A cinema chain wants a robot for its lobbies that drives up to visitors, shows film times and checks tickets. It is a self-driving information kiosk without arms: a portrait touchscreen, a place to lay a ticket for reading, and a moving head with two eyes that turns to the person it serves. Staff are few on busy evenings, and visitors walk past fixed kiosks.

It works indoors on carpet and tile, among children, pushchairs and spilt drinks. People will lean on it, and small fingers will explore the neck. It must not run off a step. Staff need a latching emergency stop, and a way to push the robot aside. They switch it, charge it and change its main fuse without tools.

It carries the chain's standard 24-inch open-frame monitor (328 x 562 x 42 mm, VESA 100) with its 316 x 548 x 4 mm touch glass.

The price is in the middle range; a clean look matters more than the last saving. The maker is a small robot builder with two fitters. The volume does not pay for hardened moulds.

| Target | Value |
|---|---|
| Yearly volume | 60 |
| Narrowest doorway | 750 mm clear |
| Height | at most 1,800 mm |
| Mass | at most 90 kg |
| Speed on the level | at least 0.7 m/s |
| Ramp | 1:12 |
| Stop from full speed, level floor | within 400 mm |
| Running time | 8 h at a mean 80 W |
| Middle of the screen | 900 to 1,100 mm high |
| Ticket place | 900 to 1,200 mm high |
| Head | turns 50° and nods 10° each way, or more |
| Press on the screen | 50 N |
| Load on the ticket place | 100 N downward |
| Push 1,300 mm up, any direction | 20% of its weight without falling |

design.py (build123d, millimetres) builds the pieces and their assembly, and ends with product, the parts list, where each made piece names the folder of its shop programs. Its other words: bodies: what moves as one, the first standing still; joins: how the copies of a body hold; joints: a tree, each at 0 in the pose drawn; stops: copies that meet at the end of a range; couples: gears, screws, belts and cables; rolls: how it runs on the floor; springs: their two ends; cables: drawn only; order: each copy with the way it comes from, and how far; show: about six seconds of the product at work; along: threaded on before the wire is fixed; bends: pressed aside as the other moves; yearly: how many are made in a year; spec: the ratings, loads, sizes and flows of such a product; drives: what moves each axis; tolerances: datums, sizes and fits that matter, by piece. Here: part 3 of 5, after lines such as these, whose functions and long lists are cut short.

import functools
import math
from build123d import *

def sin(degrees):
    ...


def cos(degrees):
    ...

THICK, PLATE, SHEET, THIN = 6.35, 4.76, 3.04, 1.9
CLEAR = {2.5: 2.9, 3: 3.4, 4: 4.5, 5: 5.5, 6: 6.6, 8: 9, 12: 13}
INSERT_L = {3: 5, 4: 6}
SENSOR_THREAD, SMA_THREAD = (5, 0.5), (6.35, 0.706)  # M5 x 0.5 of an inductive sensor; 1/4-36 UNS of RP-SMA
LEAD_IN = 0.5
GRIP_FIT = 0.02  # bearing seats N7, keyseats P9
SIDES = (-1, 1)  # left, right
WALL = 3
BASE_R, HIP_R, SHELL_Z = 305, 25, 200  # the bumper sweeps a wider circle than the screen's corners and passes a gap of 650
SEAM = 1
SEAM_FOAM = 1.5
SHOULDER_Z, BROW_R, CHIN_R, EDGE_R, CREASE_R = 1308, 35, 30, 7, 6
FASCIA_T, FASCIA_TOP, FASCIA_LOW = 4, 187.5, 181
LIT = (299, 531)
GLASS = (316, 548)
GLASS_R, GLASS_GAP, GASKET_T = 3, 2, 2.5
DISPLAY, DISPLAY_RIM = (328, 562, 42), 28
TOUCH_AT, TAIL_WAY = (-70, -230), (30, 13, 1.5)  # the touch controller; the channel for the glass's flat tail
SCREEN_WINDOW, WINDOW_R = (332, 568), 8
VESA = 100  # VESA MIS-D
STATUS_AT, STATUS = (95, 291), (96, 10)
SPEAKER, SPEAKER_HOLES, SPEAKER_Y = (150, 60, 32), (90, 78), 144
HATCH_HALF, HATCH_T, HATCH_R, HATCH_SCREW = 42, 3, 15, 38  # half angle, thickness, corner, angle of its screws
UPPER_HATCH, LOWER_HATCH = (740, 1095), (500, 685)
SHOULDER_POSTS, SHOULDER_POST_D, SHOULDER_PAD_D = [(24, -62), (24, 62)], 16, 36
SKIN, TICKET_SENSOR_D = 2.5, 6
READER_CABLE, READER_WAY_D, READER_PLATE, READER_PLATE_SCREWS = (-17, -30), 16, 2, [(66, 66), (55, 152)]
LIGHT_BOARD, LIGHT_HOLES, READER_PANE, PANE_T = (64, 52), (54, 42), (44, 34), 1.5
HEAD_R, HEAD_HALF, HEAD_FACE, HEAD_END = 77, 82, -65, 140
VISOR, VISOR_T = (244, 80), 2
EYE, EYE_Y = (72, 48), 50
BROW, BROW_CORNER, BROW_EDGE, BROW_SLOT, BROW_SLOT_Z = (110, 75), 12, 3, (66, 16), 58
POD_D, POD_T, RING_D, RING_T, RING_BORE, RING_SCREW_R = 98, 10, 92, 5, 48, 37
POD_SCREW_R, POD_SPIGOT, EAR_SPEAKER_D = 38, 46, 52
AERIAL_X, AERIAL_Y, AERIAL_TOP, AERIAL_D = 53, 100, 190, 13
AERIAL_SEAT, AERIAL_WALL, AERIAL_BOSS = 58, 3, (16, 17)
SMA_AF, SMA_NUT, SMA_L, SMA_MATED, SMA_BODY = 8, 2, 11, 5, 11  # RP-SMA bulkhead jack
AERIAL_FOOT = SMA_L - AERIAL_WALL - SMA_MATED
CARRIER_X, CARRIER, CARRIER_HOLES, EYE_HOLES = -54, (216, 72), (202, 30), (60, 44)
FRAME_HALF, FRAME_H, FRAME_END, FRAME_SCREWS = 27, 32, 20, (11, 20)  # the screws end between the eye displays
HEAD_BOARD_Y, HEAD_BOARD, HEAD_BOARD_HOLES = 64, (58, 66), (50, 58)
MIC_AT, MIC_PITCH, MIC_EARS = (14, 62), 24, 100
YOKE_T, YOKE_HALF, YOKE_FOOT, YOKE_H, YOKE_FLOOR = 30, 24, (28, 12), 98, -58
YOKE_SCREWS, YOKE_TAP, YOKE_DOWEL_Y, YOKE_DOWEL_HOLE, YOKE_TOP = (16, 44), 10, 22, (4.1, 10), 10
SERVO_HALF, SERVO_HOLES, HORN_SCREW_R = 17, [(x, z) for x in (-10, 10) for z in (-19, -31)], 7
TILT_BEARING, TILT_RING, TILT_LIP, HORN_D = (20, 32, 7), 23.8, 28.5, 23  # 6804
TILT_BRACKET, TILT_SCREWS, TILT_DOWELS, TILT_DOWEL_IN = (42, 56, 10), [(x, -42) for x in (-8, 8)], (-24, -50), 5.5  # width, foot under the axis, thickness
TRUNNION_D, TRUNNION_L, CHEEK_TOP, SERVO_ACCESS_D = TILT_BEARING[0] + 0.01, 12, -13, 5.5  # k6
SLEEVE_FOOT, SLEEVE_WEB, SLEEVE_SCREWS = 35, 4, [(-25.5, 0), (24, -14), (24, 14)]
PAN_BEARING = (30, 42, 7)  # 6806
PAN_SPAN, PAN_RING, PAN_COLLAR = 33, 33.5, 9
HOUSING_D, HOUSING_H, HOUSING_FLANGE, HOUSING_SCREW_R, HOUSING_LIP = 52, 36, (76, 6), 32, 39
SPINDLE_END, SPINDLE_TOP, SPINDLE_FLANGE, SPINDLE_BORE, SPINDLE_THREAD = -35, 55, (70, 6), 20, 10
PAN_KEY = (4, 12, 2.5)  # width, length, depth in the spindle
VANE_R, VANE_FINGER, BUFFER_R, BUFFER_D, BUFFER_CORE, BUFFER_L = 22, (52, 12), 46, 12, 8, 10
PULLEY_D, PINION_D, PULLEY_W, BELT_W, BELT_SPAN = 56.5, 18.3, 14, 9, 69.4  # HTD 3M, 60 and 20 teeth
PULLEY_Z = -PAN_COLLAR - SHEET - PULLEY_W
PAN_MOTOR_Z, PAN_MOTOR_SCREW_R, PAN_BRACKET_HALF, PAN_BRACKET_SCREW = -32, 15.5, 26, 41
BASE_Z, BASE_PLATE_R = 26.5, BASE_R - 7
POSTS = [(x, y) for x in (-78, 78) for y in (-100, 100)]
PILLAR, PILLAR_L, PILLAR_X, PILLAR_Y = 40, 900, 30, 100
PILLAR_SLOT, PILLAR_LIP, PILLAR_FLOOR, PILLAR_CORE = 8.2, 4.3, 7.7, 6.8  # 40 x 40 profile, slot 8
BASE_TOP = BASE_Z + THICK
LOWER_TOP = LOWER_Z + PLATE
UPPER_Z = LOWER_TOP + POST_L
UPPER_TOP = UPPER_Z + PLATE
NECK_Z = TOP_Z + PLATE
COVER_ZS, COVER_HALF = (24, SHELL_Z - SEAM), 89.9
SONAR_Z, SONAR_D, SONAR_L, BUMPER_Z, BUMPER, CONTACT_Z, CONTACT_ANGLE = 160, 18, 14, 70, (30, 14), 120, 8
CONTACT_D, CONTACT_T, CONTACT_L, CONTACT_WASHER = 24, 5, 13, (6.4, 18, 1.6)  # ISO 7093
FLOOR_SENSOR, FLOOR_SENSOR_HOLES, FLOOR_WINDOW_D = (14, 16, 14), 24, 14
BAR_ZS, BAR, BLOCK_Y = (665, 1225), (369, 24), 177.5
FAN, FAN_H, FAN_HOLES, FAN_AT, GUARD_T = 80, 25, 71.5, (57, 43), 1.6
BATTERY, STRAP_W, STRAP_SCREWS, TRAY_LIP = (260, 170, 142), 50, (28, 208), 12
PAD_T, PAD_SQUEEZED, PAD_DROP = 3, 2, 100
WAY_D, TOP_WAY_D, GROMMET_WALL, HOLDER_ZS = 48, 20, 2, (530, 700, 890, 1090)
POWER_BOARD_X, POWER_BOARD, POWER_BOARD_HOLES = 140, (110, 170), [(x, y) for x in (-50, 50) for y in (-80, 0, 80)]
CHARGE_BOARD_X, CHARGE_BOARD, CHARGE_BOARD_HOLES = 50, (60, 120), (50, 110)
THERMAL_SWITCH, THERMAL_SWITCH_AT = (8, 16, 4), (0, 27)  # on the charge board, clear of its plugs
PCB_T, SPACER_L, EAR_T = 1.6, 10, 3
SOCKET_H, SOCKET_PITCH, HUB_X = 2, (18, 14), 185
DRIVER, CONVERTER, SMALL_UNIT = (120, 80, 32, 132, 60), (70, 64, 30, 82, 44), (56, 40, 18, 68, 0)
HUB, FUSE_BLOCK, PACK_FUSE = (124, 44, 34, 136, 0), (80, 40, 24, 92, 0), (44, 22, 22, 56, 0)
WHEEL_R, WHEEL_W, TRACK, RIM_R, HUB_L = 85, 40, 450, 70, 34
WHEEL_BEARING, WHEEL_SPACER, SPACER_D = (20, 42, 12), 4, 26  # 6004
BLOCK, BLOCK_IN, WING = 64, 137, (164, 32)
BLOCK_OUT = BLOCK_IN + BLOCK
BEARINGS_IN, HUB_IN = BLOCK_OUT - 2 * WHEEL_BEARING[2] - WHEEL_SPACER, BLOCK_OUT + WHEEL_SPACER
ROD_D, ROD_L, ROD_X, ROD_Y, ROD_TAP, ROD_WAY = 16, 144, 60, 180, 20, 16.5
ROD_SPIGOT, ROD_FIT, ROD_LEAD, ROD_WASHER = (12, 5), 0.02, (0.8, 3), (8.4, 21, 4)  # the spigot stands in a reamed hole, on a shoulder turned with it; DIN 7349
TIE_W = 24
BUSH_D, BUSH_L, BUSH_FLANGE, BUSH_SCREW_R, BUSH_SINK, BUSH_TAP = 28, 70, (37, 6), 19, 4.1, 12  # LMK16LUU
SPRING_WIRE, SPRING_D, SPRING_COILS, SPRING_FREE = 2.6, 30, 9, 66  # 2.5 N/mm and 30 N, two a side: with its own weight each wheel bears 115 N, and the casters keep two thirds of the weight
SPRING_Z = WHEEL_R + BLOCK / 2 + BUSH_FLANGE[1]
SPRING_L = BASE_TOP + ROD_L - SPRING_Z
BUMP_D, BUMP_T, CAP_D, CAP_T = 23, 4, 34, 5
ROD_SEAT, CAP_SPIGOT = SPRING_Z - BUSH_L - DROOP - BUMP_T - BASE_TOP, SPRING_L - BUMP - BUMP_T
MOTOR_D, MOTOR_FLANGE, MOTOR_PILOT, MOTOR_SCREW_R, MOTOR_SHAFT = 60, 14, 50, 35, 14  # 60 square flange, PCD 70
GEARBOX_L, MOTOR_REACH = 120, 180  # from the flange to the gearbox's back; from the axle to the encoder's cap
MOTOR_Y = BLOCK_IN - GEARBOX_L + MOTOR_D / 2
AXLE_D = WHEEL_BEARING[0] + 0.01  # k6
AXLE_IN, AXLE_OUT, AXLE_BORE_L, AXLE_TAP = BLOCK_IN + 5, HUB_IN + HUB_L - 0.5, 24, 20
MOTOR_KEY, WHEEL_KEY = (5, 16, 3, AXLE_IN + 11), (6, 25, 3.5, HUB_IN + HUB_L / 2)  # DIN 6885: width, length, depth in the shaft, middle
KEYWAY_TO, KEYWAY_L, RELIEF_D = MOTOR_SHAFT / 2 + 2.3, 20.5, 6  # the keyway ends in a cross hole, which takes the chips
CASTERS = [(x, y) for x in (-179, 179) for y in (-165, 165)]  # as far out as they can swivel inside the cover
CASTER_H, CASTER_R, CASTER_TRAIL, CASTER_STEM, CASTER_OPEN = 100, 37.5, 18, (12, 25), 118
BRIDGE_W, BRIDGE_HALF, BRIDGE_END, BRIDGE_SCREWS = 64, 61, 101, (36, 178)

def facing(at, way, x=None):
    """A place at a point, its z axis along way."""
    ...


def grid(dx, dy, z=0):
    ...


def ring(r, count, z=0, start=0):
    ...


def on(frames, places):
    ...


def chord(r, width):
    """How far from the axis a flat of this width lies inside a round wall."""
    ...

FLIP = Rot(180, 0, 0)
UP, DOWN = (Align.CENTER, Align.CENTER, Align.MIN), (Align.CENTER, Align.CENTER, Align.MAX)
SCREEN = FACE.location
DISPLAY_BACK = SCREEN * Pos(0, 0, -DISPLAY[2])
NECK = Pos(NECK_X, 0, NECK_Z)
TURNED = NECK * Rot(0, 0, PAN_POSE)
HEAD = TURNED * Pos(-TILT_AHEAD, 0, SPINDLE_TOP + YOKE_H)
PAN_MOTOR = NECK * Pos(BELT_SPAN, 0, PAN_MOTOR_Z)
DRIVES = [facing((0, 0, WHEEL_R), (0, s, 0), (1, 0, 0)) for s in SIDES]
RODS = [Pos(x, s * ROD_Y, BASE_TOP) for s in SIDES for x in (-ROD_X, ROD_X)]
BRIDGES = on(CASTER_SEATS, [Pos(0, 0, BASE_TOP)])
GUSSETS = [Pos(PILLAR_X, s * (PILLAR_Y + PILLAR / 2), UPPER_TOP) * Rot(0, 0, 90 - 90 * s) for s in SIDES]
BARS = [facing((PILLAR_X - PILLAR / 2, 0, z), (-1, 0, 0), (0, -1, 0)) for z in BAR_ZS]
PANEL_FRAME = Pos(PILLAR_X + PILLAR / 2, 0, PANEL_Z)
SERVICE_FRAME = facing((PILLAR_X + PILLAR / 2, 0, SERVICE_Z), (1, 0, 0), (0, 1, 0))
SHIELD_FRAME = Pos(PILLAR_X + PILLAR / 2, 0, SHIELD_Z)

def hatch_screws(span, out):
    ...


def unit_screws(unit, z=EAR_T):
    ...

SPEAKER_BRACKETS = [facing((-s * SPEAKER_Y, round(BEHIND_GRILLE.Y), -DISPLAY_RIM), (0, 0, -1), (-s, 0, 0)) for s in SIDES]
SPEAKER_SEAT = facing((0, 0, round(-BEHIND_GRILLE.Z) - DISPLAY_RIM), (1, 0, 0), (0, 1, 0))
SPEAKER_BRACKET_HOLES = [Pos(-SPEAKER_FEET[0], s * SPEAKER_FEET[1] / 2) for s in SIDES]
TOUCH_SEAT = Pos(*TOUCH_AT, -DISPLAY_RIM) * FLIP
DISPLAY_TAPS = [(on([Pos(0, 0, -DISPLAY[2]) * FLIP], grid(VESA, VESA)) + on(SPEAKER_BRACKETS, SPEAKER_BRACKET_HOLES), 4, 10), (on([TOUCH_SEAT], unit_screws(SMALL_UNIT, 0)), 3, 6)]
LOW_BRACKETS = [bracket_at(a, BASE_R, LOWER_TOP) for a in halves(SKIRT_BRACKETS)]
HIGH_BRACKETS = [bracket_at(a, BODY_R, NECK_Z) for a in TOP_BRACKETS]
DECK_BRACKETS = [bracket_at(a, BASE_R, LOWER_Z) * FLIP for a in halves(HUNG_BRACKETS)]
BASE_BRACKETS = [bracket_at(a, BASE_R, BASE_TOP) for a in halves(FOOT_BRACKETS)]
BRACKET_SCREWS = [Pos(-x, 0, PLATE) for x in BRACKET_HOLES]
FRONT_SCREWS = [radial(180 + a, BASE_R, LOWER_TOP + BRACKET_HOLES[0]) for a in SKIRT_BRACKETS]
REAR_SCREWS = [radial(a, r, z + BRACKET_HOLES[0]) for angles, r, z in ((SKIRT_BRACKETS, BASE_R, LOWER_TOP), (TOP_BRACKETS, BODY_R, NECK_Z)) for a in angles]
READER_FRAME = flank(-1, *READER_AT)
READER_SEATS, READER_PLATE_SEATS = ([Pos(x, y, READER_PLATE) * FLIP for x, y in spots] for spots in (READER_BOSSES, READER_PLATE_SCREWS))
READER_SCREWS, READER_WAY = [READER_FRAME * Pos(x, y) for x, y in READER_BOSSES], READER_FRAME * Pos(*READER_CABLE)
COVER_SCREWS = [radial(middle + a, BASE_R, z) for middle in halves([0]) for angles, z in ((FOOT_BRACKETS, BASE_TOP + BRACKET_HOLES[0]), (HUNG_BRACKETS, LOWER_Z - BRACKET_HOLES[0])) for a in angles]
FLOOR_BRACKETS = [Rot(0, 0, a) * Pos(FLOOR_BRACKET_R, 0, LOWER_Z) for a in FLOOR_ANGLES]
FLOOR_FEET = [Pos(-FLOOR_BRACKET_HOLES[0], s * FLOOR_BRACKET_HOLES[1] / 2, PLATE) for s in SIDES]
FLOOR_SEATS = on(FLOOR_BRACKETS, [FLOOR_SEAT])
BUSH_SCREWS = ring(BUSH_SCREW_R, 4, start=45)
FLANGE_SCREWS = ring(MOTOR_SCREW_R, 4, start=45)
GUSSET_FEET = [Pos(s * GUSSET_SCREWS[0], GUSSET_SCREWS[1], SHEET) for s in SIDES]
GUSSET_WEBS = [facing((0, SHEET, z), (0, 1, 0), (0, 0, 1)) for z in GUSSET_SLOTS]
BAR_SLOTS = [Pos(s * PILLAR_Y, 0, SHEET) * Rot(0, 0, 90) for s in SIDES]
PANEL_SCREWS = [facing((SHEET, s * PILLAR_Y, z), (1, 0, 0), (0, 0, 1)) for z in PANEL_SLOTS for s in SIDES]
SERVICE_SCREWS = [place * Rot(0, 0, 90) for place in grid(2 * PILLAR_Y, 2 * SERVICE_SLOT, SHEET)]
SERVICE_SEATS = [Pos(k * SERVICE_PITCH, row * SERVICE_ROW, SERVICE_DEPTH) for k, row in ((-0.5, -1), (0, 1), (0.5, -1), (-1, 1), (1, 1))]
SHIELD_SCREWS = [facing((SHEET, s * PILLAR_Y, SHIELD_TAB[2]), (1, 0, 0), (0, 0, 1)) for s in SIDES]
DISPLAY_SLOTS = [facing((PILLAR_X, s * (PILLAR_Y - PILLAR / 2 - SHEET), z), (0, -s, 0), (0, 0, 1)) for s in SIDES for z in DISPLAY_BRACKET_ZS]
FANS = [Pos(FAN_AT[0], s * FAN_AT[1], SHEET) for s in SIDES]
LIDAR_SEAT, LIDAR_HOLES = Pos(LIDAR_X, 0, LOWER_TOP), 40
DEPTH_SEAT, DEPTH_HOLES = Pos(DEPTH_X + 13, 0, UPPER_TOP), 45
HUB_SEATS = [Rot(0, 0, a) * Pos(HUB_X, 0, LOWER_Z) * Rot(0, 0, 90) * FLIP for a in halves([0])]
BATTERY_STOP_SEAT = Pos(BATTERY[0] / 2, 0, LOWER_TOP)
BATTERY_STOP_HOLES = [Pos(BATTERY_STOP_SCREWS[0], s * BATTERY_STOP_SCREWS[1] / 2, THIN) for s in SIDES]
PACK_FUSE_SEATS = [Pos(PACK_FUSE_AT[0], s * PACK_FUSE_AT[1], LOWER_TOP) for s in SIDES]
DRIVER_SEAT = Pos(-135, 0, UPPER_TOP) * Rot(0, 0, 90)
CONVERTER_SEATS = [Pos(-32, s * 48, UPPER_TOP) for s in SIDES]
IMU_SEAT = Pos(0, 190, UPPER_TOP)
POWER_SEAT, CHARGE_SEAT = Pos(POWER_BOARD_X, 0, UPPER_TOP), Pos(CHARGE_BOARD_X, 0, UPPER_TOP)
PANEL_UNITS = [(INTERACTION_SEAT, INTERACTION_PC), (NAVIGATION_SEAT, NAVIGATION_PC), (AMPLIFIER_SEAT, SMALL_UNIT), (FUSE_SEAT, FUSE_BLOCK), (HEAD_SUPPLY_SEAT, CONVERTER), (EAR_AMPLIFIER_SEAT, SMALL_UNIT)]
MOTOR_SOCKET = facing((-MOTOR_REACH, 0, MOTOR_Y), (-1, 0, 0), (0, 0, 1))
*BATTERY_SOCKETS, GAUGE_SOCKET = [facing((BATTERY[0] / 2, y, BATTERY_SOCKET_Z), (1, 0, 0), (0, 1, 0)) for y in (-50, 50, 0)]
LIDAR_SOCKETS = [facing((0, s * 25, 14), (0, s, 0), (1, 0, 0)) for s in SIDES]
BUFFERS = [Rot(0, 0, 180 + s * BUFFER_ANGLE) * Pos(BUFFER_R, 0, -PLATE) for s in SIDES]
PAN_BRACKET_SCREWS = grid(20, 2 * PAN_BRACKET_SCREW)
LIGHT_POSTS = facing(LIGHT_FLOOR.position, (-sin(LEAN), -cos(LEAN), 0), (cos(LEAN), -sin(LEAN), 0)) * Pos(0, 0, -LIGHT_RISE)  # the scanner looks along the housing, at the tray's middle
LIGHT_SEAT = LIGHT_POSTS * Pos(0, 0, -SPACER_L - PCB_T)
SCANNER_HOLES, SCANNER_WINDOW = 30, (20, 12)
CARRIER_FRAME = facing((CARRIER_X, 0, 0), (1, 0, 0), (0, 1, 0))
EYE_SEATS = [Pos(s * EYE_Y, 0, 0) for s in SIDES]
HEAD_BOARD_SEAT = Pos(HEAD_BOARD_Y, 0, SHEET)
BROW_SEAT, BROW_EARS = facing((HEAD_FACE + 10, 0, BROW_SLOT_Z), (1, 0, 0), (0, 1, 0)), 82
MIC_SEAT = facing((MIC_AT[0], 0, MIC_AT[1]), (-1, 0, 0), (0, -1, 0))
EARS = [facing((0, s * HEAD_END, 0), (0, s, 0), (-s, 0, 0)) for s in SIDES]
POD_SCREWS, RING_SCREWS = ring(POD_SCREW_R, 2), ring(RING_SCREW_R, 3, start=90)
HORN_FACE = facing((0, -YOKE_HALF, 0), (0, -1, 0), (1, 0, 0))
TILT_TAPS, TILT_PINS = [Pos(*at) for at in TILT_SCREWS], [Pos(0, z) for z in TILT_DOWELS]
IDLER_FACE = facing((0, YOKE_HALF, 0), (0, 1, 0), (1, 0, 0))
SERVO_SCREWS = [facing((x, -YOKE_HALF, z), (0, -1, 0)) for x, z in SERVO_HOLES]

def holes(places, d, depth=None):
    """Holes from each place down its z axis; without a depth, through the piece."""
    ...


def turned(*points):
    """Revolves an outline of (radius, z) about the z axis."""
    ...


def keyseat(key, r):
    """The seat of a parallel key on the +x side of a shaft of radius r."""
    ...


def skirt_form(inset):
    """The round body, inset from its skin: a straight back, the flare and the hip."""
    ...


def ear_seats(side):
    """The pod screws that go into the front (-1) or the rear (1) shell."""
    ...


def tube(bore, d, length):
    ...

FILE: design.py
def make_axle():
    """Its head takes the gearbox's shaft and key; its journal takes bearings, spacers and wheel."""
    r, head, bore, floor = AXLE_D / 2, SPACER_D / 2, MOTOR_SHAFT / 2, AXLE_IN + AXLE_BORE_L
    with BuildPart() as axle:
        turned((bore + LEAD_IN, AXLE_IN), (head - LEAD_IN, AXLE_IN), (head, AXLE_IN + LEAD_IN), (head, BEARINGS_IN), (r, BEARINGS_IN), (r, AXLE_OUT - 1), (r - 1, AXLE_OUT), (0, AXLE_OUT),
               (0, floor), (bore, floor), (bore, AXLE_IN + LEAD_IN))
        holes([Pos(0, 0, AXLE_OUT)], 8, AXLE_TAP)
        with Locations((0, 0, AXLE_IN)):
            Box(KEYWAY_TO, MOTOR_KEY[0], KEYWAY_L, align=(Align.MIN, Align.CENTER, Align.MIN), mode=Mode.SUBTRACT)
        holes([facing((head, 0, AXLE_IN + KEYWAY_L), (1, 0, 0))], RELIEF_D, head)
        keyseat(WHEEL_KEY, r)
    return axle.part


def make_axle_spacer():
    return tube(WHEEL_BEARING[0] + 0.2, SPACER_D, WHEEL_SPACER)


def make_guide_rod():
    """Its shoulder, on z = 0, stands on the base plate; its top leads the bush's balls on."""
    r, spigot, foot = ROD_D / 2, (ROD_SPIGOT[0] - ROD_FIT) / 2, -ROD_SPIGOT[1]
    with BuildPart() as rod:
        turned((0, foot), (spigot - LEAD_IN, foot), (spigot, foot + LEAD_IN), (spigot, 0), (r, 0), (r, ROD_L - ROD_LEAD[1]), (r - ROD_LEAD[0], ROD_L), (0, ROD_L))
        holes([Pos(0, 0, ROD_L), Pos(0, 0, foot) * FLIP], 8, ROD_TAP)
    return rod.part


def make_rod_tie():
    """Joins the tops of a wheel's two rods, as they stand with the block on them."""
    with BuildPart() as tie:
        with BuildSketch():
            SlotCenterToCenter(2 * ROD_X, TIE_W)
        extrude(amount=SHEET)
        holes(grid(2 * ROD_X, 0), CLEAR[8])
    return tie.part


def make_stop_collar():
    """Sets how far the wheel drops."""
    return tube(ROD_WAY, BUMP_D, ROD_SEAT)


def make_spring_cap():
    """Its spigot guides the spring and carries the bump stop; z = 0 is the spring's seat."""
    guide = SPRING_D / 2 - SPRING_WIRE - 1
    with BuildPart() as cap:
        turned((CLEAR[8] / 2, CAP_T), (CAP_D / 2, CAP_T), (CAP_D / 2, 0), (guide, 0), (guide, LEAD_IN - CAP_SPIGOT), (guide - LEAD_IN, -CAP_SPIGOT), (ROD_WAY / 2, -CAP_SPIGOT), (ROD_WAY / 2, 0), (CLEAR[8] / 2, 0))
    return cap.part


def make_spring():
    return tube(SPRING_D - 2 * SPRING_WIRE, SPRING_D, SPRING_L)


def make_charging_contact():
    with BuildPart() as contact:
        turned((0, CONTACT_T), (CONTACT_D / 2 - 2, CONTACT_T), (CONTACT_D / 2, CONTACT_T - 2), (CONTACT_D / 2, 0), (3, 0), (3, 0.7 - CONTACT_L), (2.3, -CONTACT_L), (0, -CONTACT_L))
    return contact.part


# ================================================================ circuit boards
def make_power_board():
    with BuildPart() as board:
        Box(*POWER_BOARD, PCB_T, align=UP)
        holes([Pos(x, y) for x, y in POWER_BOARD_HOLES], 3.2)
    return board.part


def make_charge_board():
    with BuildPart() as board:
        Box(*CHARGE_BOARD, PCB_T, align=UP)
        holes(grid(*CHARGE_BOARD_HOLES), 3.2)
    return board.part


def make_head_board():
    with BuildPart() as board:
        Box(*HEAD_BOARD, PCB_T, align=UP)
        holes(grid(*HEAD_BOARD_HOLES), 3.2)
    return board.part


def make_light_board():
    with BuildPart() as board:
        with BuildSketch():
            Rectangle(*LIGHT_BOARD)
            RectangleRounded(*SCANNER_WINDOW, 2, mode=Mode.SUBTRACT)
        extrude(amount=PCB_T)
        holes(grid(*LIGHT_HOLES) + grid(SCANNER_HOLES, 0), 3.2)
    return board.part


# ================================================================ standard parts
HEADS = {"ISO4762": {2.5: (4.5, 2.5, 2), 3: (5.5, 3, 2.5), 4: (7, 4, 3), 5: (8.5, 5, 4), 6: (10, 6, 5)},  # across, high, key
         "ISO7380": {3: (5.7, 1.65, 2), 4: (7.6, 2.2, 2.5), 6: (10.5, 3.3, 4), 8: (14, 4.4, 5)},
         "ISO10642": {3: (6.72, 1.86, 2)}}


def hexagon(af, height, z=0, mode=Mode.ADD):
    with BuildSketch(Plane.XY.offset(z)) as outline:
        RegularPolygon(af / 2, 6, major_radius=False)
    extrude(outline.sketch, height, mode=mode)


@functools.cache
def make_screw(name):
    kind, size = name.split(" M")
    d, length = map(float, size.split("x"))
    across, high, key = HEADS[kind][d]
    with BuildPart() as screw:
        if kind == "ISO10642":
            turned((0, 0), (across / 2, 0), (d / 2, -high), (d / 2, -length), (0, -length))
            hexagon(key, -high * 0.6, 0, Mode.SUBTRACT)
        else:
            rim = across / 2 - (0.1 if kind == "ISO4762" else 0.8) * high
            turned((0, high), (rim, high), (across / 2, high * (0.9 if kind == "ISO4762" else 0.2)), (across / 2, 0), (d / 2, 0), (d / 2, -length), (0, -length))
            hexagon(key, -high * 0.55, high, Mode.SUBTRACT)
    return screw.part


@functools.cache
def make_rod(d, length, align=DOWN):
    with BuildPart() as rod:
        Cylinder(d / 2, length, align=align)
    return rod.part


@functools.cache
def make_nut(d, af, height):
    with BuildPart() as nut:
        hexagon(af, height)
        Hole(d / 2)
    return nut.part


@functools.cache
def make_insert(size):
    with BuildPart() as insert:
        Cylinder(size / 2 + 0.5, INSERT_L[size], align=DOWN)
        Hole(size / 2)
    return insert.part


def make_flanged(bore, d, length, flange, thick):
    """A bush, ring or nut with its flange on z = 0 and its body below."""
    with BuildPart() as bush:
        turned((bore / 2, thick), (flange / 2, thick), (flange / 2, 0), (d / 2, 0), (d / 2, thick - length), (bore / 2, thick - length))
    return bush.part


def make_key(width, length):
    """DIN 6885 A; it lies along z and stands on x = 0."""
    with BuildPart() as key:
        with BuildSketch(Plane.YZ):
            SlotOverall(length, width, rotation=90)
        extrude(amount=width)
    return key.part


def make_slot_nut():
    """z = 0 is the profile's face; the slot runs along x."""
    with BuildPart() as nut:
        with Locations((0, 0, -PILLAR_LIP)):
            Box(20, 13, 5, align=DOWN)
            Box(20, PILLAR_SLOT - 0.5, 3, align=UP)
        Hole(3)
    return nut.part


def make_board_spacer():
    with BuildPart() as spacer:
        hexagon(5.5, SPACER_L)
        Cylinder(1.5, 3, align=DOWN)
        holes([Pos(0, 0, SPACER_L)], 3, 7)
    return spacer.part


def make_idler_screw():
    with BuildPart() as screw:
        turned((0, 13.5), (6.5, 13.5), (6.5, 8), (3.99, 8), (3.99, 0), (3, 0), (3, -6), (0, -6))
        hexagon(4, -3, 13.5, Mode.SUBTRACT)
    return screw.part


def make_shaft_nut():
    """DIN 981 KM 6."""
    with BuildPart() as nut:
        turned((15, 0), (19, 0), (22.5, 2), (22.5, 7), (15, 7))
        with PolarLocations(22.5, 4):
            Box(4, 5, 14, mode=Mode.SUBTRACT)
    return nut.part


def make_grommet(d):
    """For a hole d across, in a plate that lies on z = 0."""
    r, lip = d / 2, 1.5
    with BuildPart() as grommet:
        turned((r - GROMMET_WALL, -lip), (r + lip, -lip), (r + lip, 0), (r, 0), (r, PLATE), (r + lip, PLATE), (r + lip, PLATE + lip), (r - GROMMET_WALL, PLATE + lip))
    return grommet.part


def make_cable_holder():
    """Its foot grips a pillar's slot, on y = 0; its tie goes round the cables."""
    with BuildPart() as holder:
        with BuildSketch():
            with Locations((20, 18.5)):
                RectangleRounded(46, 31, 6)
                RectangleRounded(43, 28, 4.5, mode=Mode.SUBTRACT)
            Rectangle(16, 4.5, align=(Align.CENTER, Align.MIN))
            Rectangle(PILLAR_SLOT - 0.2, PILLAR_LIP, align=(Align.CENTER, Align.MAX))
            with Locations((0, -PILLAR_LIP)):
                Rectangle(13, 2, align=(Align.CENTER, Align.MAX))
        extrude(amount=4, both=True)
    return holder.part


# ================================================================ bought units
def socket(place, width=14, depth=8, height=8):
    """A keyed socket that stands on a face of a unit."""
    with Locations(place):
        Box(width, depth, height, align=UP)
    with Locations(place * Pos(0, 0, height)):
        Box(width - 2, depth - 2, 6, align=DOWN, mode=Mode.SUBTRACT)
    with Locations(place * Pos(0, depth / 2 - 1.5, height)):
        Box(2, 1.5, 6, align=DOWN)


def make_unit(unit, places, fins=False):
    """A boxed unit on a flange, with a socket for each of its leads."""
    length, width, height, pitch, _ = unit
    with BuildPart() as box:
        Box(length, width, height, align=UP)
        fillet(box.edges().filter_by(Axis.Z), 4)
        Box(pitch + 11, width - 8, EAR_T, align=UP)
        if fins:
            with Locations((0, 0, height)), GridLocations(1, 10, 1, int(width / 10) - 1):
                Box(length - 16, 5, 5, align=DOWN, mode=Mode.SUBTRACT)
        for place in places:
            socket(place, height=SOCKET_H)
        holes(unit_screws(unit), CLEAR[3])
    return box.part


def make_drive_motor():
    """Flange, planetary stages and bevel box along the axle, z as on the drive block; motor, brake and encoder point ahead."""
    r = MOTOR_D / 2
    with BuildPart() as motor:
        turned((0, MOTOR_Y), (r - 1, MOTOR_Y), (r - 1, BLOCK_IN), (MOTOR_PILOT / 2 - 0.02, BLOCK_IN), (MOTOR_PILOT / 2 - 0.02, BLOCK_IN + 3), (0, BLOCK_IN + 3))
        with BuildSketch(Plane.XY.offset(BLOCK_IN)):
            RectangleRounded(MOTOR_D + 2, MOTOR_D + 2, 5)
        extrude(amount=-MOTOR_FLANGE)
        with BuildSketch(Plane.YZ.offset(r + 1)):
            with Locations((0, MOTOR_Y)):
                RectangleRounded(MOTOR_D, MOTOR_D, 5)
        extrude(amount=-MOTOR_D - 18)
        with Locations(MOTOR_SOCKET):
            Cylinder(r - 4, MOTOR_REACH, align=DOWN)
        for start, length in ((22, 38), (63, 72)):  # brake, motor
            with Locations(MOTOR_SOCKET * Pos(0, 0, -start)):
                Cylinder(r - 1, length, align=DOWN)
        holes(on([Pos(0, 0, BLOCK_IN)], FLANGE_SCREWS), 5, MOTOR_FLANGE)
        holes([Pos(0, 0, BLOCK_IN + 3)], MOTOR_SHAFT + 0.04, 20)
        socket(MOTOR_SOCKET, 18, 10)
    return motor.part


def make_linear_bush():
    """Its flange stands on z = 0."""
    side, thick = BUSH_FLANGE
    with BuildPart() as bush:
        with BuildSketch():
            Rectangle(side, side)
            Circle(BUSH_SCREW_R + 5, mode=Mode.INTERSECT)
        extrude(amount=thick)
        Cylinder(BUSH_D / 2 - 0.01, BUSH_L - thick, align=DOWN)
        Hole(ROD_D / 2 + 0.02)
        with Locations(*on([Pos(0, 0, thick)], BUSH_SCREWS)):
            CounterBoreHole(CLEAR[4] / 2, 3.75, BUSH_SINK, thick)
    return bush.part


def make_drive_shaft():
    with BuildPart() as shaft:
        with Locations((0, 0, BLOCK_IN - 16.9)):
            Cylinder(MOTOR_SHAFT / 2 - 0.01, 43, align=UP)
        keyseat((MOTOR_KEY[0] - GRIP_FIT, *MOTOR_KEY[1:]), MOTOR_SHAFT / 2)
    return shaft.part


def make_wheel():
    inner, outer, hub = (TRACK - WHEEL_W) / 2, (TRACK + WHEEL_W) / 2, HUB_IN + HUB_L
    with BuildPart() as wheel:
        turned((10.01, HUB_IN), (17, HUB_IN), (20, inner + 15), (RIM_R - 8, inner + 15), (RIM_R - 6, inner), (RIM_R, inner), (RIM_R, outer), (RIM_R - 6, outer), (RIM_R - 8, outer - 15),
               (20, outer - 15), (18, hub), (10.01, hub))
        holes(ring(41, 6, outer), 26)
        Box(12.8, WHEEL_KEY[0], 2 * outer, align=(Align.MIN, Align.CENTER, Align.MIN), mode=Mode.SUBTRACT)
    return wheel.part


def make_tyre():
    with BuildPart() as tyre:
        with Locations((0, 0, TRACK / 2)):
            Cylinder(WHEEL_R, WHEEL_W)
        fillet(tyre.edges().filter_by(GeomType.CIRCLE), 7)
        holes([Pos(0, 0, TRACK / 2)], 2 * RIM_R)
    return tyre.part


def make_caster_plate():
    """Its stem is done up from above, with a spanner on the hexagon."""
    r, top = CASTER_STEM[0] / 2, CASTER_H + CASTER_STEM[1]
    with BuildPart() as plate:
        turned((0, top), (r, top), (r, CASTER_H), (24, CASTER_H), (24, 97), (6, 97), (6, 84), (9, 84), (9, 82), (0, 82))
        hexagon(32, 5, 92)
    return plate.part


def make_caster_fork():
    with BuildPart() as fork:
        with BuildSketch(Plane.XZ):
            Polygon((-20, 88), (20, 88), (CASTER_TRAIL + 10, CASTER_R), (CASTER_TRAIL + 6, CASTER_R - 9), (CASTER_TRAIL - 8, CASTER_R - 9), (-20, 74), align=None)
        extrude(amount=16, both=True)
        with Locations((0, 0, 84.05)):
            Box(100, 26, 70, align=DOWN, mode=Mode.SUBTRACT)
        with Locations((0, 0, 88)):
            Cylinder(21, 3.95, align=UP)
        holes([Pos(0, 0, 92)], 12.1, 9)
        with Locations(facing((CASTER_TRAIL, 0, CASTER_R), (0, 1, 0))):
            Cylinder(4, 36)
    return fork.part


def make_caster_wheel():
    with BuildPart() as wheel:
        Cylinder(CASTER_R, 24)
        fillet(wheel.edges().filter_by(GeomType.CIRCLE), 6)
        Cylinder(8, 25.8)
        Hole(4.04)
    return wheel.part


def make_battery():
    with BuildPart() as pack:
        Box(*BATTERY, align=UP)
        fillet(pack.edges().filter_by(Axis.Z), 8)
        for place in BATTERY_SOCKETS:  # load, charge
            socket(place, 30, 14, 12)
        socket(GAUGE_SOCKET)
    return pack.part


def make_battery_pad():
    """Lines the strap, which squeezes it on the battery."""
    with BuildPart() as pad:
        Box(STRAP_W, BATTERY[1] + 2 * PAD_T, PAD_DROP + PAD_T, align=DOWN)
        fillet(pad.edges().filter_by(Axis.X).group_by(Axis.Z)[-1], PAD_T)
        with Locations((0, 0, -PAD_T)):
            Box(STRAP_W, BATTERY[1], PAD_DROP, align=DOWN, mode=Mode.SUBTRACT)
    return pad.part


def make_thermal_switch():
    with BuildPart() as switch:
        Box(*THERMAL_SWITCH, align=UP)
    return switch.part


def make_lidar():
    with BuildPart() as lidar:
        Box(50, 50, 32, align=UP)
        fillet(lidar.edges().filter_by(Axis.Z), 4)
        turned((0, 32), (23, 32), (20, 60), (22, 60), (22, 70), (0, 70))
        holes(on([FLIP], grid(LIDAR_HOLES, LIDAR_HOLES)), 3, 8)
        for place in LIDAR_SOCKETS:  # supply, data
            socket(place)
    return lidar.part


def make_depth_camera():
    with BuildPart() as camera:
        with BuildSketch(Plane.YZ):
            with Locations((0, 12.5)):
                SlotOverall(90, 25)
        extrude(amount=12.5, both=True)
        holes([facing((-12.5, y, 12.5), (-1, 0, 0)) for y in (-30, -12, 14, 31)], 10, 1)
        holes(on([FLIP], grid(0, DEPTH_HOLES)), 3, 4)
    return camera.part


def make_floor_sensor():
    """It looks along z."""
    with BuildPart() as sensor:
        Box(*FLOOR_SENSOR, align=UP)
        Box(FLOOR_SENSOR[0], FLOOR_SENSOR_HOLES + 7, EAR_T, align=UP)
        holes(grid(0, FLOOR_SENSOR_HOLES), CLEAR[3])
        holes([Pos(0, 0, FLOOR_SENSOR[2])], 9, 1)
    return sensor.part


def make_sonar():
    with BuildPart() as sonar:
        turned((0, 2), (7, 2), (7, 3), (10, 3), (13, 1), (13, 0), (1.03 * SONAR_D / 2, 0), (1.03 * SONAR_D / 2, -SONAR_L), (0, -SONAR_L))
    return sonar.part


def make_bumper():
    """A safety edge, bonded round one half of the base cover."""
    half = BUMPER[0] / 2
    with BuildPart() as bumper:
        with BuildSketch(Plane.XZ.rotated((0, 0, -COVER_HALF))) as section:
            Polygon((BASE_R, -half), (BASE_R + BUMPER[1], 3 - half), (BASE_R + BUMPER[1], half - 3), (BASE_R, half), align=None)
            fillet(section.vertices().group_by(Axis.X)[-1], 9)
        revolve(axis=Axis.Z, revolution_arc=2 * COVER_HALF)
    return bumper.part


def make_seam_strip():
    """Stuck on an edge of the rear shell; the front shell squeezes it."""
    with BuildPart() as strip:
        with Locations((0, 0, SHELL_Z)):
            Box(SEAM_FOAM, BASE_R + 1, SHOULDER_Z - SHELL_Z - WALL, align=(Align.CENTER, Align.MIN, Align.MIN))
        add(skirt_form(0), mode=Mode.INTERSECT)
        add(skirt_form(WALL), mode=Mode.SUBTRACT)
    return strip.part


def make_joint_strip():
    """Stuck on the shoulder cover's front edge; the fascia squeezes it."""
    with BuildPart() as strip:
        with Locations((0, SEAM / 2)):
            Box(2 * FASCIA_TOP, SEAM_FOAM, FASCIA_T, align=(Align.CENTER, Align.MAX, Align.MIN))
    return strip.part


def make_glass_gasket():
    """Pushed into the gap between the touch glass and the fascia."""
    with BuildPart() as gasket:
        with BuildSketch():
            for out, mode in ((GLASS_GAP + GASKET_T, Mode.ADD), (GLASS_GAP - GASKET_T, Mode.SUBTRACT)):
                RectangleRounded(GLASS[0] + out, GLASS[1] + out, GLASS_R + out / 2, mode=mode)
        extrude(amount=FASCIA_T)
    return gasket.part


def make_display():
    """Open-frame monitor; z = 0 is its front."""
    with BuildPart() as display:
        with BuildSketch():
            RectangleRounded(*DISPLAY[:2], WINDOW_R)
        extrude(amount=-DISPLAY_RIM)
        with BuildSketch():
            RectangleRounded(220, 330, 12)
        extrude(amount=-DISPLAY[2])
        Box(*LIT, 4, align=DOWN, mode=Mode.SUBTRACT)
        with Locations((TOUCH_AT[0], -DISPLAY[1] / 2)):
            Box(*TAIL_WAY, align=(Align.CENTER, Align.MIN, Align.MAX), mode=Mode.SUBTRACT)
        for taps in DISPLAY_TAPS:
            holes(*taps)
        for x in (-20, 20):
            socket(facing((x, -165, -35), (0, -1, 0), (1, 0, 0)))
    return display.part


def make_pane(size, thick, corner=0):
    with BuildPart() as pane:
        with BuildSketch():
            RectangleRounded(*size, corner) if corner else Rectangle(*size)
        extrude(amount=thick)
    return pane.part


def make_status_light():
    with BuildPart() as light:
        with BuildSketch():
            SlotOverall(*STATUS)
        extrude(amount=FASCIA_T)
    return light.part


def make_lens(d, length):
    """A round camera or sensor; its face is on z = 0."""
    with BuildPart() as lens:
        Cylinder(d / 2, length, align=DOWN)
        holes([Location()], d / 2, 0.6)
    return lens.part


def make_speaker():
    """Closed box with two drivers; the flange on its back is on z = 0."""
    with BuildPart() as speaker:
        with BuildSketch():
            SlotOverall(*SPEAKER[:2])
        extrude(amount=SPEAKER[2])
        with BuildSketch():
            RectangleRounded(SPEAKER_HOLES[0] + 10, SPEAKER_HOLES[1] + 10, 5)
        extrude(amount=EAR_T)
        holes(grid(*SPEAKER_HOLES), CLEAR[3])
        with Locations(*grid(80, 0, SPEAKER[2])):
            Cone(8, 24, 8, align=DOWN, mode=Mode.SUBTRACT)
    return speaker.part

def make_fan_guard():
    with BuildPart() as guard:
        with BuildSketch():
            for r in (38, 30, 22, 14, 6):
                Circle(r + GUARD_T / 2)
                Circle(r - GUARD_T / 2, mode=Mode.SUBTRACT)
            with PolarLocations(0, 2, 45, 180):
                Rectangle(FAN_HOLES * math.sqrt(2), 2 * GUARD_T)
            with Locations(*grid(FAN_HOLES, FAN_HOLES)):
                Circle(4)
                Circle(CLEAR[4] / 2, mode=Mode.SUBTRACT)
        extrude(amount=GUARD_T)
    return guard.part


def make_fan():
    with BuildPart() as fan:
        with BuildSketch():
            RectangleRounded(FAN, FAN, 4)
            Circle(FAN / 2 - 2.5, mode=Mode.SUBTRACT)
        extrude(amount=FAN_H)
        Cylinder(15, FAN_H - 2, align=UP)
        with BuildSketch():
            for r in (22, 30):
                Circle(r + 1)
                Circle(r - 1, mode=Mode.SUBTRACT)
            with PolarLocations(0, 2, 45, 180):
                Rectangle(FAN, 4)
        extrude(amount=3)
        holes(grid(FAN_HOLES, FAN_HOLES), CLEAR[4])
    return fan.part


def panel_barrel(length):
    turned((0, 3), (14, 3), (15, 2), (15, 0), (11, 0), (11, -14), (10, -14), (10, -length), (0, -length))


def make_stop_button():
    with BuildPart() as button:
        panel_barrel(42)
        turned((0, 3), (10, 3), (10, 14), (20, 16), (20, 23), (14, 27), (0, 28))
    return button.part


def make_isolator():
    with BuildPart() as isolator:
        panel_barrel(44)
        Cylinder(11, 9, align=UP)
        Box(7, 30, 20, align=UP)
    return isolator.part


def make_power_button():
    with BuildPart() as button:
        panel_barrel(30)
        Cylinder(9, 5, align=UP)
    return button.part


def make_key_switch():
    with BuildPart() as switch:
        panel_barrel(44)
        Cylinder(10, 10, align=UP)
        with Locations((0, 0, 10)):
            Box(2, 8, 8, align=DOWN, mode=Mode.SUBTRACT)
    return switch.part


def make_fuse_holder():
    with BuildPart() as holder:
        panel_barrel(44)
        Cylinder(6, 12, align=UP)
    return holder.part


def make_charge_socket():
    with BuildPart() as jack:
        panel_barrel(28)
        holes(ring(5, 3, 3), 3.5, 12)
    return jack.part


def make_scanner():
    """Scan engine; it looks down through z = 0."""
    with BuildPart() as scanner:
        Box(38, 20, 22, align=UP)
        holes(on([FLIP], grid(SCANNER_HOLES, 0)), 3, 7)
        holes([FLIP], 9, 1)
        socket(Pos(0, 0, 22), height=5)
    return scanner.part


def make_pan_motor():
    with BuildPart() as motor:
        turned((0, 3), (6, 3), (6, 0), (18.5, 0), (18.5, -27), (17, -27), (17, -58), (17.5, -58), (17.5, -70), (0, -70))
        holes([Pos(0, 0, 3)], 6.04, 12)
        holes(ring(PAN_MOTOR_SCREW_R, 4, start=45), 3, 6)
    return motor.part


def make_pan_motor_shaft():
    with BuildPart() as shaft:
        turned((0, -8.95), (2.99, -8.95), (2.99, 26), (0, 26))
        with Locations((2.5, 0, 8)):
            Box(2, 6, 20, align=(Align.MIN, Align.CENTER, Align.MIN), mode=Mode.SUBTRACT)
    return shaft.part


def pulley(d, bore):
    """Over the tips of its teeth"""
    r, rim = d / 2, (PULLEY_W - BELT_W) / 2 - 0.5
    turned((bore / 2, 0), (r + 2.5, 0), (r + 2.5, rim), (r, rim), (r, PULLEY_W - rim), (r + 2.5, PULLEY_W - rim), (r + 2.5, PULLEY_W), (bore / 2, PULLEY_W))


def make_spindle_pulley():
    with BuildPart() as wheel:
        pulley(PULLEY_D, PAN_BEARING[0] + 0.02)
        Box(PAN_BEARING[0] / 2 + 1.8, PAN_KEY[0], PULLEY_W, align=(Align.MIN, Align.CENTER, Align.MIN), mode=Mode.SUBTRACT)
    return wheel.part


PINION_SCREW = facing((7, 0, PULLEY_W + 3), (1, 0, 0))


def make_motor_pulley():
    with BuildPart() as wheel:
        pulley(PINION_D, 6)
        Cylinder(7, PULLEY_W + 6, align=UP)
        Hole(3)
        holes([PINION_SCREW], 3, 5)
    return wheel.part


def make_belt():
    lean = math.degrees(math.asin((PULLEY_D - PINION_D) / 2 / BELT_SPAN))
    with BuildPart() as belt:
        with BuildSketch():
            for grow, mode in ((1.5, Mode.ADD), (0, Mode.SUBTRACT)):
                big, small = PULLEY_D / 2 + grow, PINION_D / 2 + grow
                with BuildLine() as run:
                    a, b = (big * sin(lean), big * cos(lean)), (BELT_SPAN + small * sin(lean), small * cos(lean))
                    ThreePointArc(a, (-big, 0), (a[0], -a[1]))
                    Line((a[0], -a[1]), (b[0], -b[1]))
                    ThreePointArc((b[0], -b[1]), (BELT_SPAN + small, 0), b)
                    Line(b, a)
                make_face(mode=mode)
        extrude(amount=BELT_W)
    return belt.part


def make_tilt_servo():
    """Its origin is on its axis, which is y."""
    with BuildPart() as servo:
        with BuildSketch(Plane.XZ):
            with Locations((0, -12)):
                RectangleRounded(28.5, 46.5, 3)
        extrude(amount=SERVO_HALF, both=True)
        holes([facing((0, -SERVO_HALF, 0), (0, -1, 0))], 8.04, 10)
        holes(on(SERVO_SCREWS, [Pos(0, 0, SERVO_HALF - YOKE_HALF)]), 2.5, 7)
        socket(facing((14.25, 0, -22), (1, 0, 0), (0, 1, 0)), 10, 5, 3)
    return servo.part


def make_servo_horn():
    with BuildPart() as horn:
        depth = YOKE_HALF - SERVO_HALF
        turned((0, 0), (HORN_D / 2, 0), (HORN_D / 2, 0.3 - depth), (3.99, 0.3 - depth), (3.99, -9.95 - depth), (0, -9.95 - depth))
        holes(ring(HORN_SCREW_R, 4), 2.5, 7)
    return horn.part


def make_eye_display():
    """Its back is on z = 0; its glass stands in the visor's window."""
    depth = CARRIER_X - HEAD_FACE
    with BuildPart() as display:
        Box(EYE[0] + 10, EYE[1] + 10, depth - VISOR_T - 0.5, align=DOWN)
        Box(*EYE, depth - 0.2, align=DOWN)
        holes(grid(*EYE_HOLES), 3, 7)
        socket(Location(), height=6)
    return display.part


def make_brow_camera():
    with BuildPart() as camera:
        with BuildSketch(Plane.XY.offset(-9.5)):
            SlotOverall(*BROW_SLOT)
        extrude(amount=16)
        Box(BROW_EARS + 8, 12, 2, align=UP)
        holes(grid(BROW_EARS, 0), CLEAR[3])
        holes([Pos(x, 0, -9.5) * FLIP for x in (-22, 0, 22)], 8, 0.8)
    return camera.part


def make_microphone_array():
    with BuildPart() as array:
        Box(MIC_EARS + 8, 8, 2, align=UP)
        with Locations((0, 3, 0)):
            Box(4 * MIC_PITCH - 10, 14, 6, align=UP)
        holes(grid(MIC_EARS, 0), CLEAR[3])
    return array.part


def make_ear_speaker():
    """The face of its rim is on z = 0."""
    r = EAR_SPEAKER_D / 2
    with BuildPart() as speaker:
        with BuildSketch(Plane.XZ):
            with BuildLine():
                Polyline((8, -7), (r - 4, 0), (r, 0), (r, -3), (r - 6, -3), (14, -10), (14, -20), (0, -20), (0, -3))
                RadiusArc((0, -3), (8, -7), 10)
            make_face()
        revolve(axis=Axis.Z)
    return speaker.part


def make_aerial():
    r, top = AERIAL_D / 2, AERIAL_TOP - AERIAL_SEAT - AERIAL_FOOT
    with BuildPart() as aerial:
        turned((0, 0), (r - 1, 0), (r - 1, 30), (r, 34), (r, top), (0, top))
        fillet(aerial.edges().sort_by(Axis.Z)[-1], 4)
        holes([FLIP], SMA_THREAD[0], SMA_MATED)
    return aerial.part


def make_aerial_socket():
    """Its hexagon lies under the wall, on z = 0."""
    with BuildPart() as jack:
        Cylinder(SMA_THREAD[0] / 2, SMA_L, align=UP)
        hexagon(SMA_AF, -3)
        Cylinder(2, SMA_BODY, align=DOWN)
    return jack.part


# ================================================================ where each copy lies
def lifted(places, z):
    return on(places, [Pos(0, 0, z)])


def sunk(places, z):
    """Turned over, z below each place."""
    return on(places, [Pos(0, 0, -z) * FLIP])


HERE = [Location()]
SWIVELS = [Pos(x, y) for x, y in CASTERS]
BUSHES = [rod * Pos(0, 0, SPRING_Z - BUSH_FLANGE[1] - BASE_TOP) for rod in RODS]
WHEEL_BEARINGS = on(DRIVES, [Pos(0, 0, BEARINGS_IN), Pos(0, 0, BLOCK_OUT - WHEEL_BEARING[2])])
PAN_BEARINGS = [NECK, NECK * Pos(0, 0, PAN_SPAN - PAN_BEARING[2])]
IDLER = HEAD * IDLER_FACE * Pos(0, 0, FRAME_HALF - YOKE_HALF + SHEET)
PINION = NECK * Pos(BELT_SPAN, 0, PULLEY_Z)
CARRIER_AT = HEAD * CARRIER_FRAME
LIGHT = READER_FRAME * LIGHT_SEAT
SPEAKERS = on([SCREEN], on(SPEAKER_BRACKETS, [SPEAKER_SEAT]))
TOUCH, TILT_SIDE = SCREEN * TOUCH_SEAT, HEAD * HORN_FACE
HEAD_EARS = on([HEAD], EARS)
HATCH_SCREWS = hatch_screws(UPPER_HATCH, HATCH_T) + hatch_screws(LOWER_HATCH, HATCH_T)
SERVICE_UNITS = on([SERVICE_FRAME], SERVICE_SEATS)
SLOT_SCREWS = on(GUSSETS, GUSSET_WEBS) + on(BARS, BAR_SLOTS) + DISPLAY_SLOTS + on([SERVICE_FRAME], SERVICE_SCREWS) + on([PANEL_FRAME], PANEL_SCREWS) + on([SHIELD_FRAME], SHIELD_SCREWS)
DECK_UNITS = [*[(seat, HUB) for seat in HUB_SEATS], (DRIVER_SEAT, DRIVER), *[(seat, CONVERTER) for seat in CONVERTER_SEATS], (IMU_SEAT, SMALL_UNIT), *[(seat, PACK_FUSE) for seat in PACK_FUSE_SEATS]]
SHELL_BRACKETS = LOW_BRACKETS + DECK_BRACKETS + HIGH_BRACKETS
PILLARS = [Pos(PILLAR_X, s * PILLAR_Y, UPPER_TOP) for s in SIDES]
CONTACT_BACK = BASE_R - chord(BASE_R - WALL, CONTACT_WASHER[1])
SHOULDER_SEATS = [Pos(x, y, NECK_Z) for x, y in SHOULDER_POSTS]
POWER_POSTS = [POWER_SEAT * Pos(x, y) for x, y in POWER_BOARD_HOLES] + on([CHARGE_SEAT], grid(*CHARGE_BOARD_HOLES))
HEAD_POSTS = on([CARRIER_AT * HEAD_BOARD_SEAT], grid(*HEAD_BOARD_HOLES))
BLOCKS = [Pos(0, s * BLOCK_Y, z) * Rot(90 - 90 * s, 0, 0) for z in BAR_ZS for s in SIDES]
BAR_SCREWS = [facing((PILLAR_X - PILLAR / 2, s * BLOCK_Y, z), (1, 0, 0)) for z in BAR_ZS for s in SIDES]
CARRIER_INSERTS = on([CARRIER_AT], grid(*CARRIER_HOLES))
BROW_INSERTS = on([HEAD * BROW_SEAT], grid(BROW_EARS, 0))
MIC_INSERTS = on([HEAD * MIC_SEAT], grid(MIC_EARS, 0))
POD_INSERTS = on([HEAD], ear_seats(-1) + ear_seats(1))
BACK_INSERTS = on([READER_FRAME], READER_PLATE_SEATS)
RING_INSERTS = lifted(on(HEAD_EARS, RING_SCREWS), POD_T)

SCREWS = {
    "Cover screw": ("ISO7380 M4x8", COVER_SCREWS),
    "Bridge screw": ("ISO7380 M6x14", on(BRIDGES, grid(*BRIDGE_SCREWS, THICK))),
    "Bush screw": ("ISO4762 M4x12", on(lifted(BUSHES, BUSH_FLANGE[1] - BUSH_SINK), BUSH_SCREWS)),
    "Rod screw": ("ISO7380 M8x20", sunk(RODS, THICK + ROD_WASHER[2]) + lifted(RODS, ROD_L + CAP_T + SHEET)),
    "Motor screw": ("ISO4762 M5x80", on(lifted(DRIVES, BLOCK_OUT + SHEET), FLANGE_SCREWS)),
    "Wheel screw": ("ISO7380 M8x20", lifted(DRIVES, HUB_IN + HUB_L + 3)),
    "Post screw": ("ISO7380 M8x20", [Pos(x, y, BASE_Z) * FLIP for x, y in POSTS] + [Pos(x, y, UPPER_TOP) for x, y in POSTS]),
    "Pillar screw": ("ISO7380 M8x20", [Pos(PILLAR_X, s * PILLAR_Y, z) * turn for z, turn in ((UPPER_Z, FLIP), (NECK_Z, Rot())) for s in SIDES]),
    "Floor sensor screw": ("ISO7380 M3x6", on(FLOOR_SEATS, grid(0, FLOOR_SENSOR_HOLES, EAR_T))),
    "Floor bracket screw": ("ISO7380 M4x8", on(FLOOR_BRACKETS, FLOOR_FEET)),
    "Lidar screw": ("ISO4762 M3x10", sunk(on([LIDAR_SEAT], grid(LIDAR_HOLES, LIDAR_HOLES)), PLATE)),
    "Camera screw": ("ISO4762 M3x8", sunk(on([DEPTH_SEAT], grid(0, DEPTH_HOLES)), PLATE)),
    "Strap screw": ("ISO7380 M4x10", grid(*STRAP_SCREWS, LOWER_TOP + 2 * THIN)),
    "Stop screw": ("ISO7380 M4x8", on([BATTERY_STOP_SEAT], BATTERY_STOP_HOLES)),
    "Bracket screw": ("ISO7380 M4x10", on(SHELL_BRACKETS, BRACKET_SCREWS)),
    "Skid screw": ("ISO7380 M4x20", on(BASE_BRACKETS, BRACKET_SCREWS)),
    "Gusset screw": ("ISO7380 M6x16", on(GUSSETS, GUSSET_FEET)),
    "Slot screw": ("ISO7380 M6x12", SLOT_SCREWS),
    "Unit screw": ("ISO4762 M3x8", [seat * place for seat, unit in DECK_UNITS for place in unit_screws(unit)]),
    "Panel screw": ("ISO7380 M3x6", [PANEL_FRAME * seat * place for seat, unit in PANEL_UNITS for place in unit_screws(unit)]),
    "Board screw": ("ISO7380 M3x6", lifted(POWER_POSTS + HEAD_POSTS, SPACER_L + PCB_T)),
    "Fan screw": ("ISO7380 M3x30", on(on([PANEL_FRAME], FANS), grid(FAN_HOLES, FAN_HOLES, FAN_H + GUARD_T))),
    "Display screw": ("ISO4762 M4x10", sunk(on([DISPLAY_BACK], grid(VESA, VESA)), SHEET)),
    "Block screw": ("ISO7380 M4x8", BAR_SCREWS),
    "Shell screw": ("ISO7380 M4x8", FRONT_SCREWS + REAR_SCREWS),
    "Hatch screw": ("ISO7380 M4x10", HATCH_SCREWS),
    "Speaker screw": ("ISO7380 M3x6", on(SPEAKERS, grid(*SPEAKER_HOLES, EAR_T))),
    "Speaker bracket screw": ("ISO7380 M4x10", lifted(on([SCREEN], on(SPEAKER_BRACKETS, SPEAKER_BRACKET_HOLES)), SHEET)),
    "Controller screw": ("ISO4762 M3x8", on([TOUCH], unit_screws(SMALL_UNIT))),
    "Reader screw": ("ISO7380 M4x10", sunk(READER_SCREWS, WALL)),
    "Back screw": ("ISO7380 M3x6", lifted(BACK_INSERTS, READER_PLATE)),
    "Light screw": ("ISO7380 M3x6", on([LIGHT * FLIP], grid(*LIGHT_HOLES)) + on([READER_FRAME * LIGHT_POSTS], grid(*LIGHT_HOLES, SKIN))),
    "Scanner screw": ("ISO7380 M3x6", on([LIGHT], grid(SCANNER_HOLES, 0, PCB_T))),
    "Housing screw": ("ISO7380 M4x10", sunk(on([NECK], ring(HOUSING_SCREW_R, 4, start=45)), PLATE)),
    "Pan motor screw": ("ISO7380 M3x6", on([PAN_MOTOR], ring(PAN_MOTOR_SCREW_R, 4, THIN, 45))),
    "Tension screw": ("ISO7380 M4x8", sunk(on([NECK * Pos(BELT_SPAN, 0)], PAN_BRACKET_SCREWS), PLATE + THIN)),
    "Buffer screw": ("ISO7380 M4x16", sunk(on([NECK], BUFFERS), BUFFER_L)),
    "Shoulder screw": ("ISO7380 M4x10", sunk(SHOULDER_SEATS, PLATE)),
    "Yoke screw": ("ISO7380 M4x14", sunk(on([HEAD], grid(*YOKE_SCREWS, -YOKE_H)), SPINDLE_FLANGE[1])),
    "Sleeve screw": ("ISO7380 M3x10", [TURNED * Pos(x, y, SPINDLE_TOP + SLEEVE_WEB) for x, y in SLEEVE_SCREWS]),
    "Servo screw": ("ISO4762 M2.5x12", on([HEAD], SERVO_SCREWS)),
    "Tilt bracket screw": ("ISO7380 M4x16", lifted(on([TILT_SIDE], TILT_TAPS), TILT_BRACKET[2])),
    "Horn screw": ("ISO4762 M2.5x20", on([TILT_SIDE], ring(HORN_SCREW_R, 4, TRUNNION_L + SHEET))),
    "Frame screw": ("ISO7380 M3x6", on([CARRIER_AT], grid(*FRAME_SCREWS, 2 * SHEET))),
    "Eye screw": ("ISO4762 M3x8", on(on([CARRIER_AT], EYE_SEATS), grid(*EYE_HOLES, SHEET))),
    "Carrier screw": ("ISO4762 M3x8", lifted(CARRIER_INSERTS, SHEET)),
    "Sensor screw": ("ISO7380 M3x6", lifted(BROW_INSERTS + MIC_INSERTS, 2)),
    "Pod screw": ("ISO4762 M3x10", lifted(POD_INSERTS, POD_T - 4)),
    "Ring screw": ("ISO10642 M3x10", lifted(RING_INSERTS, RING_T)),
}
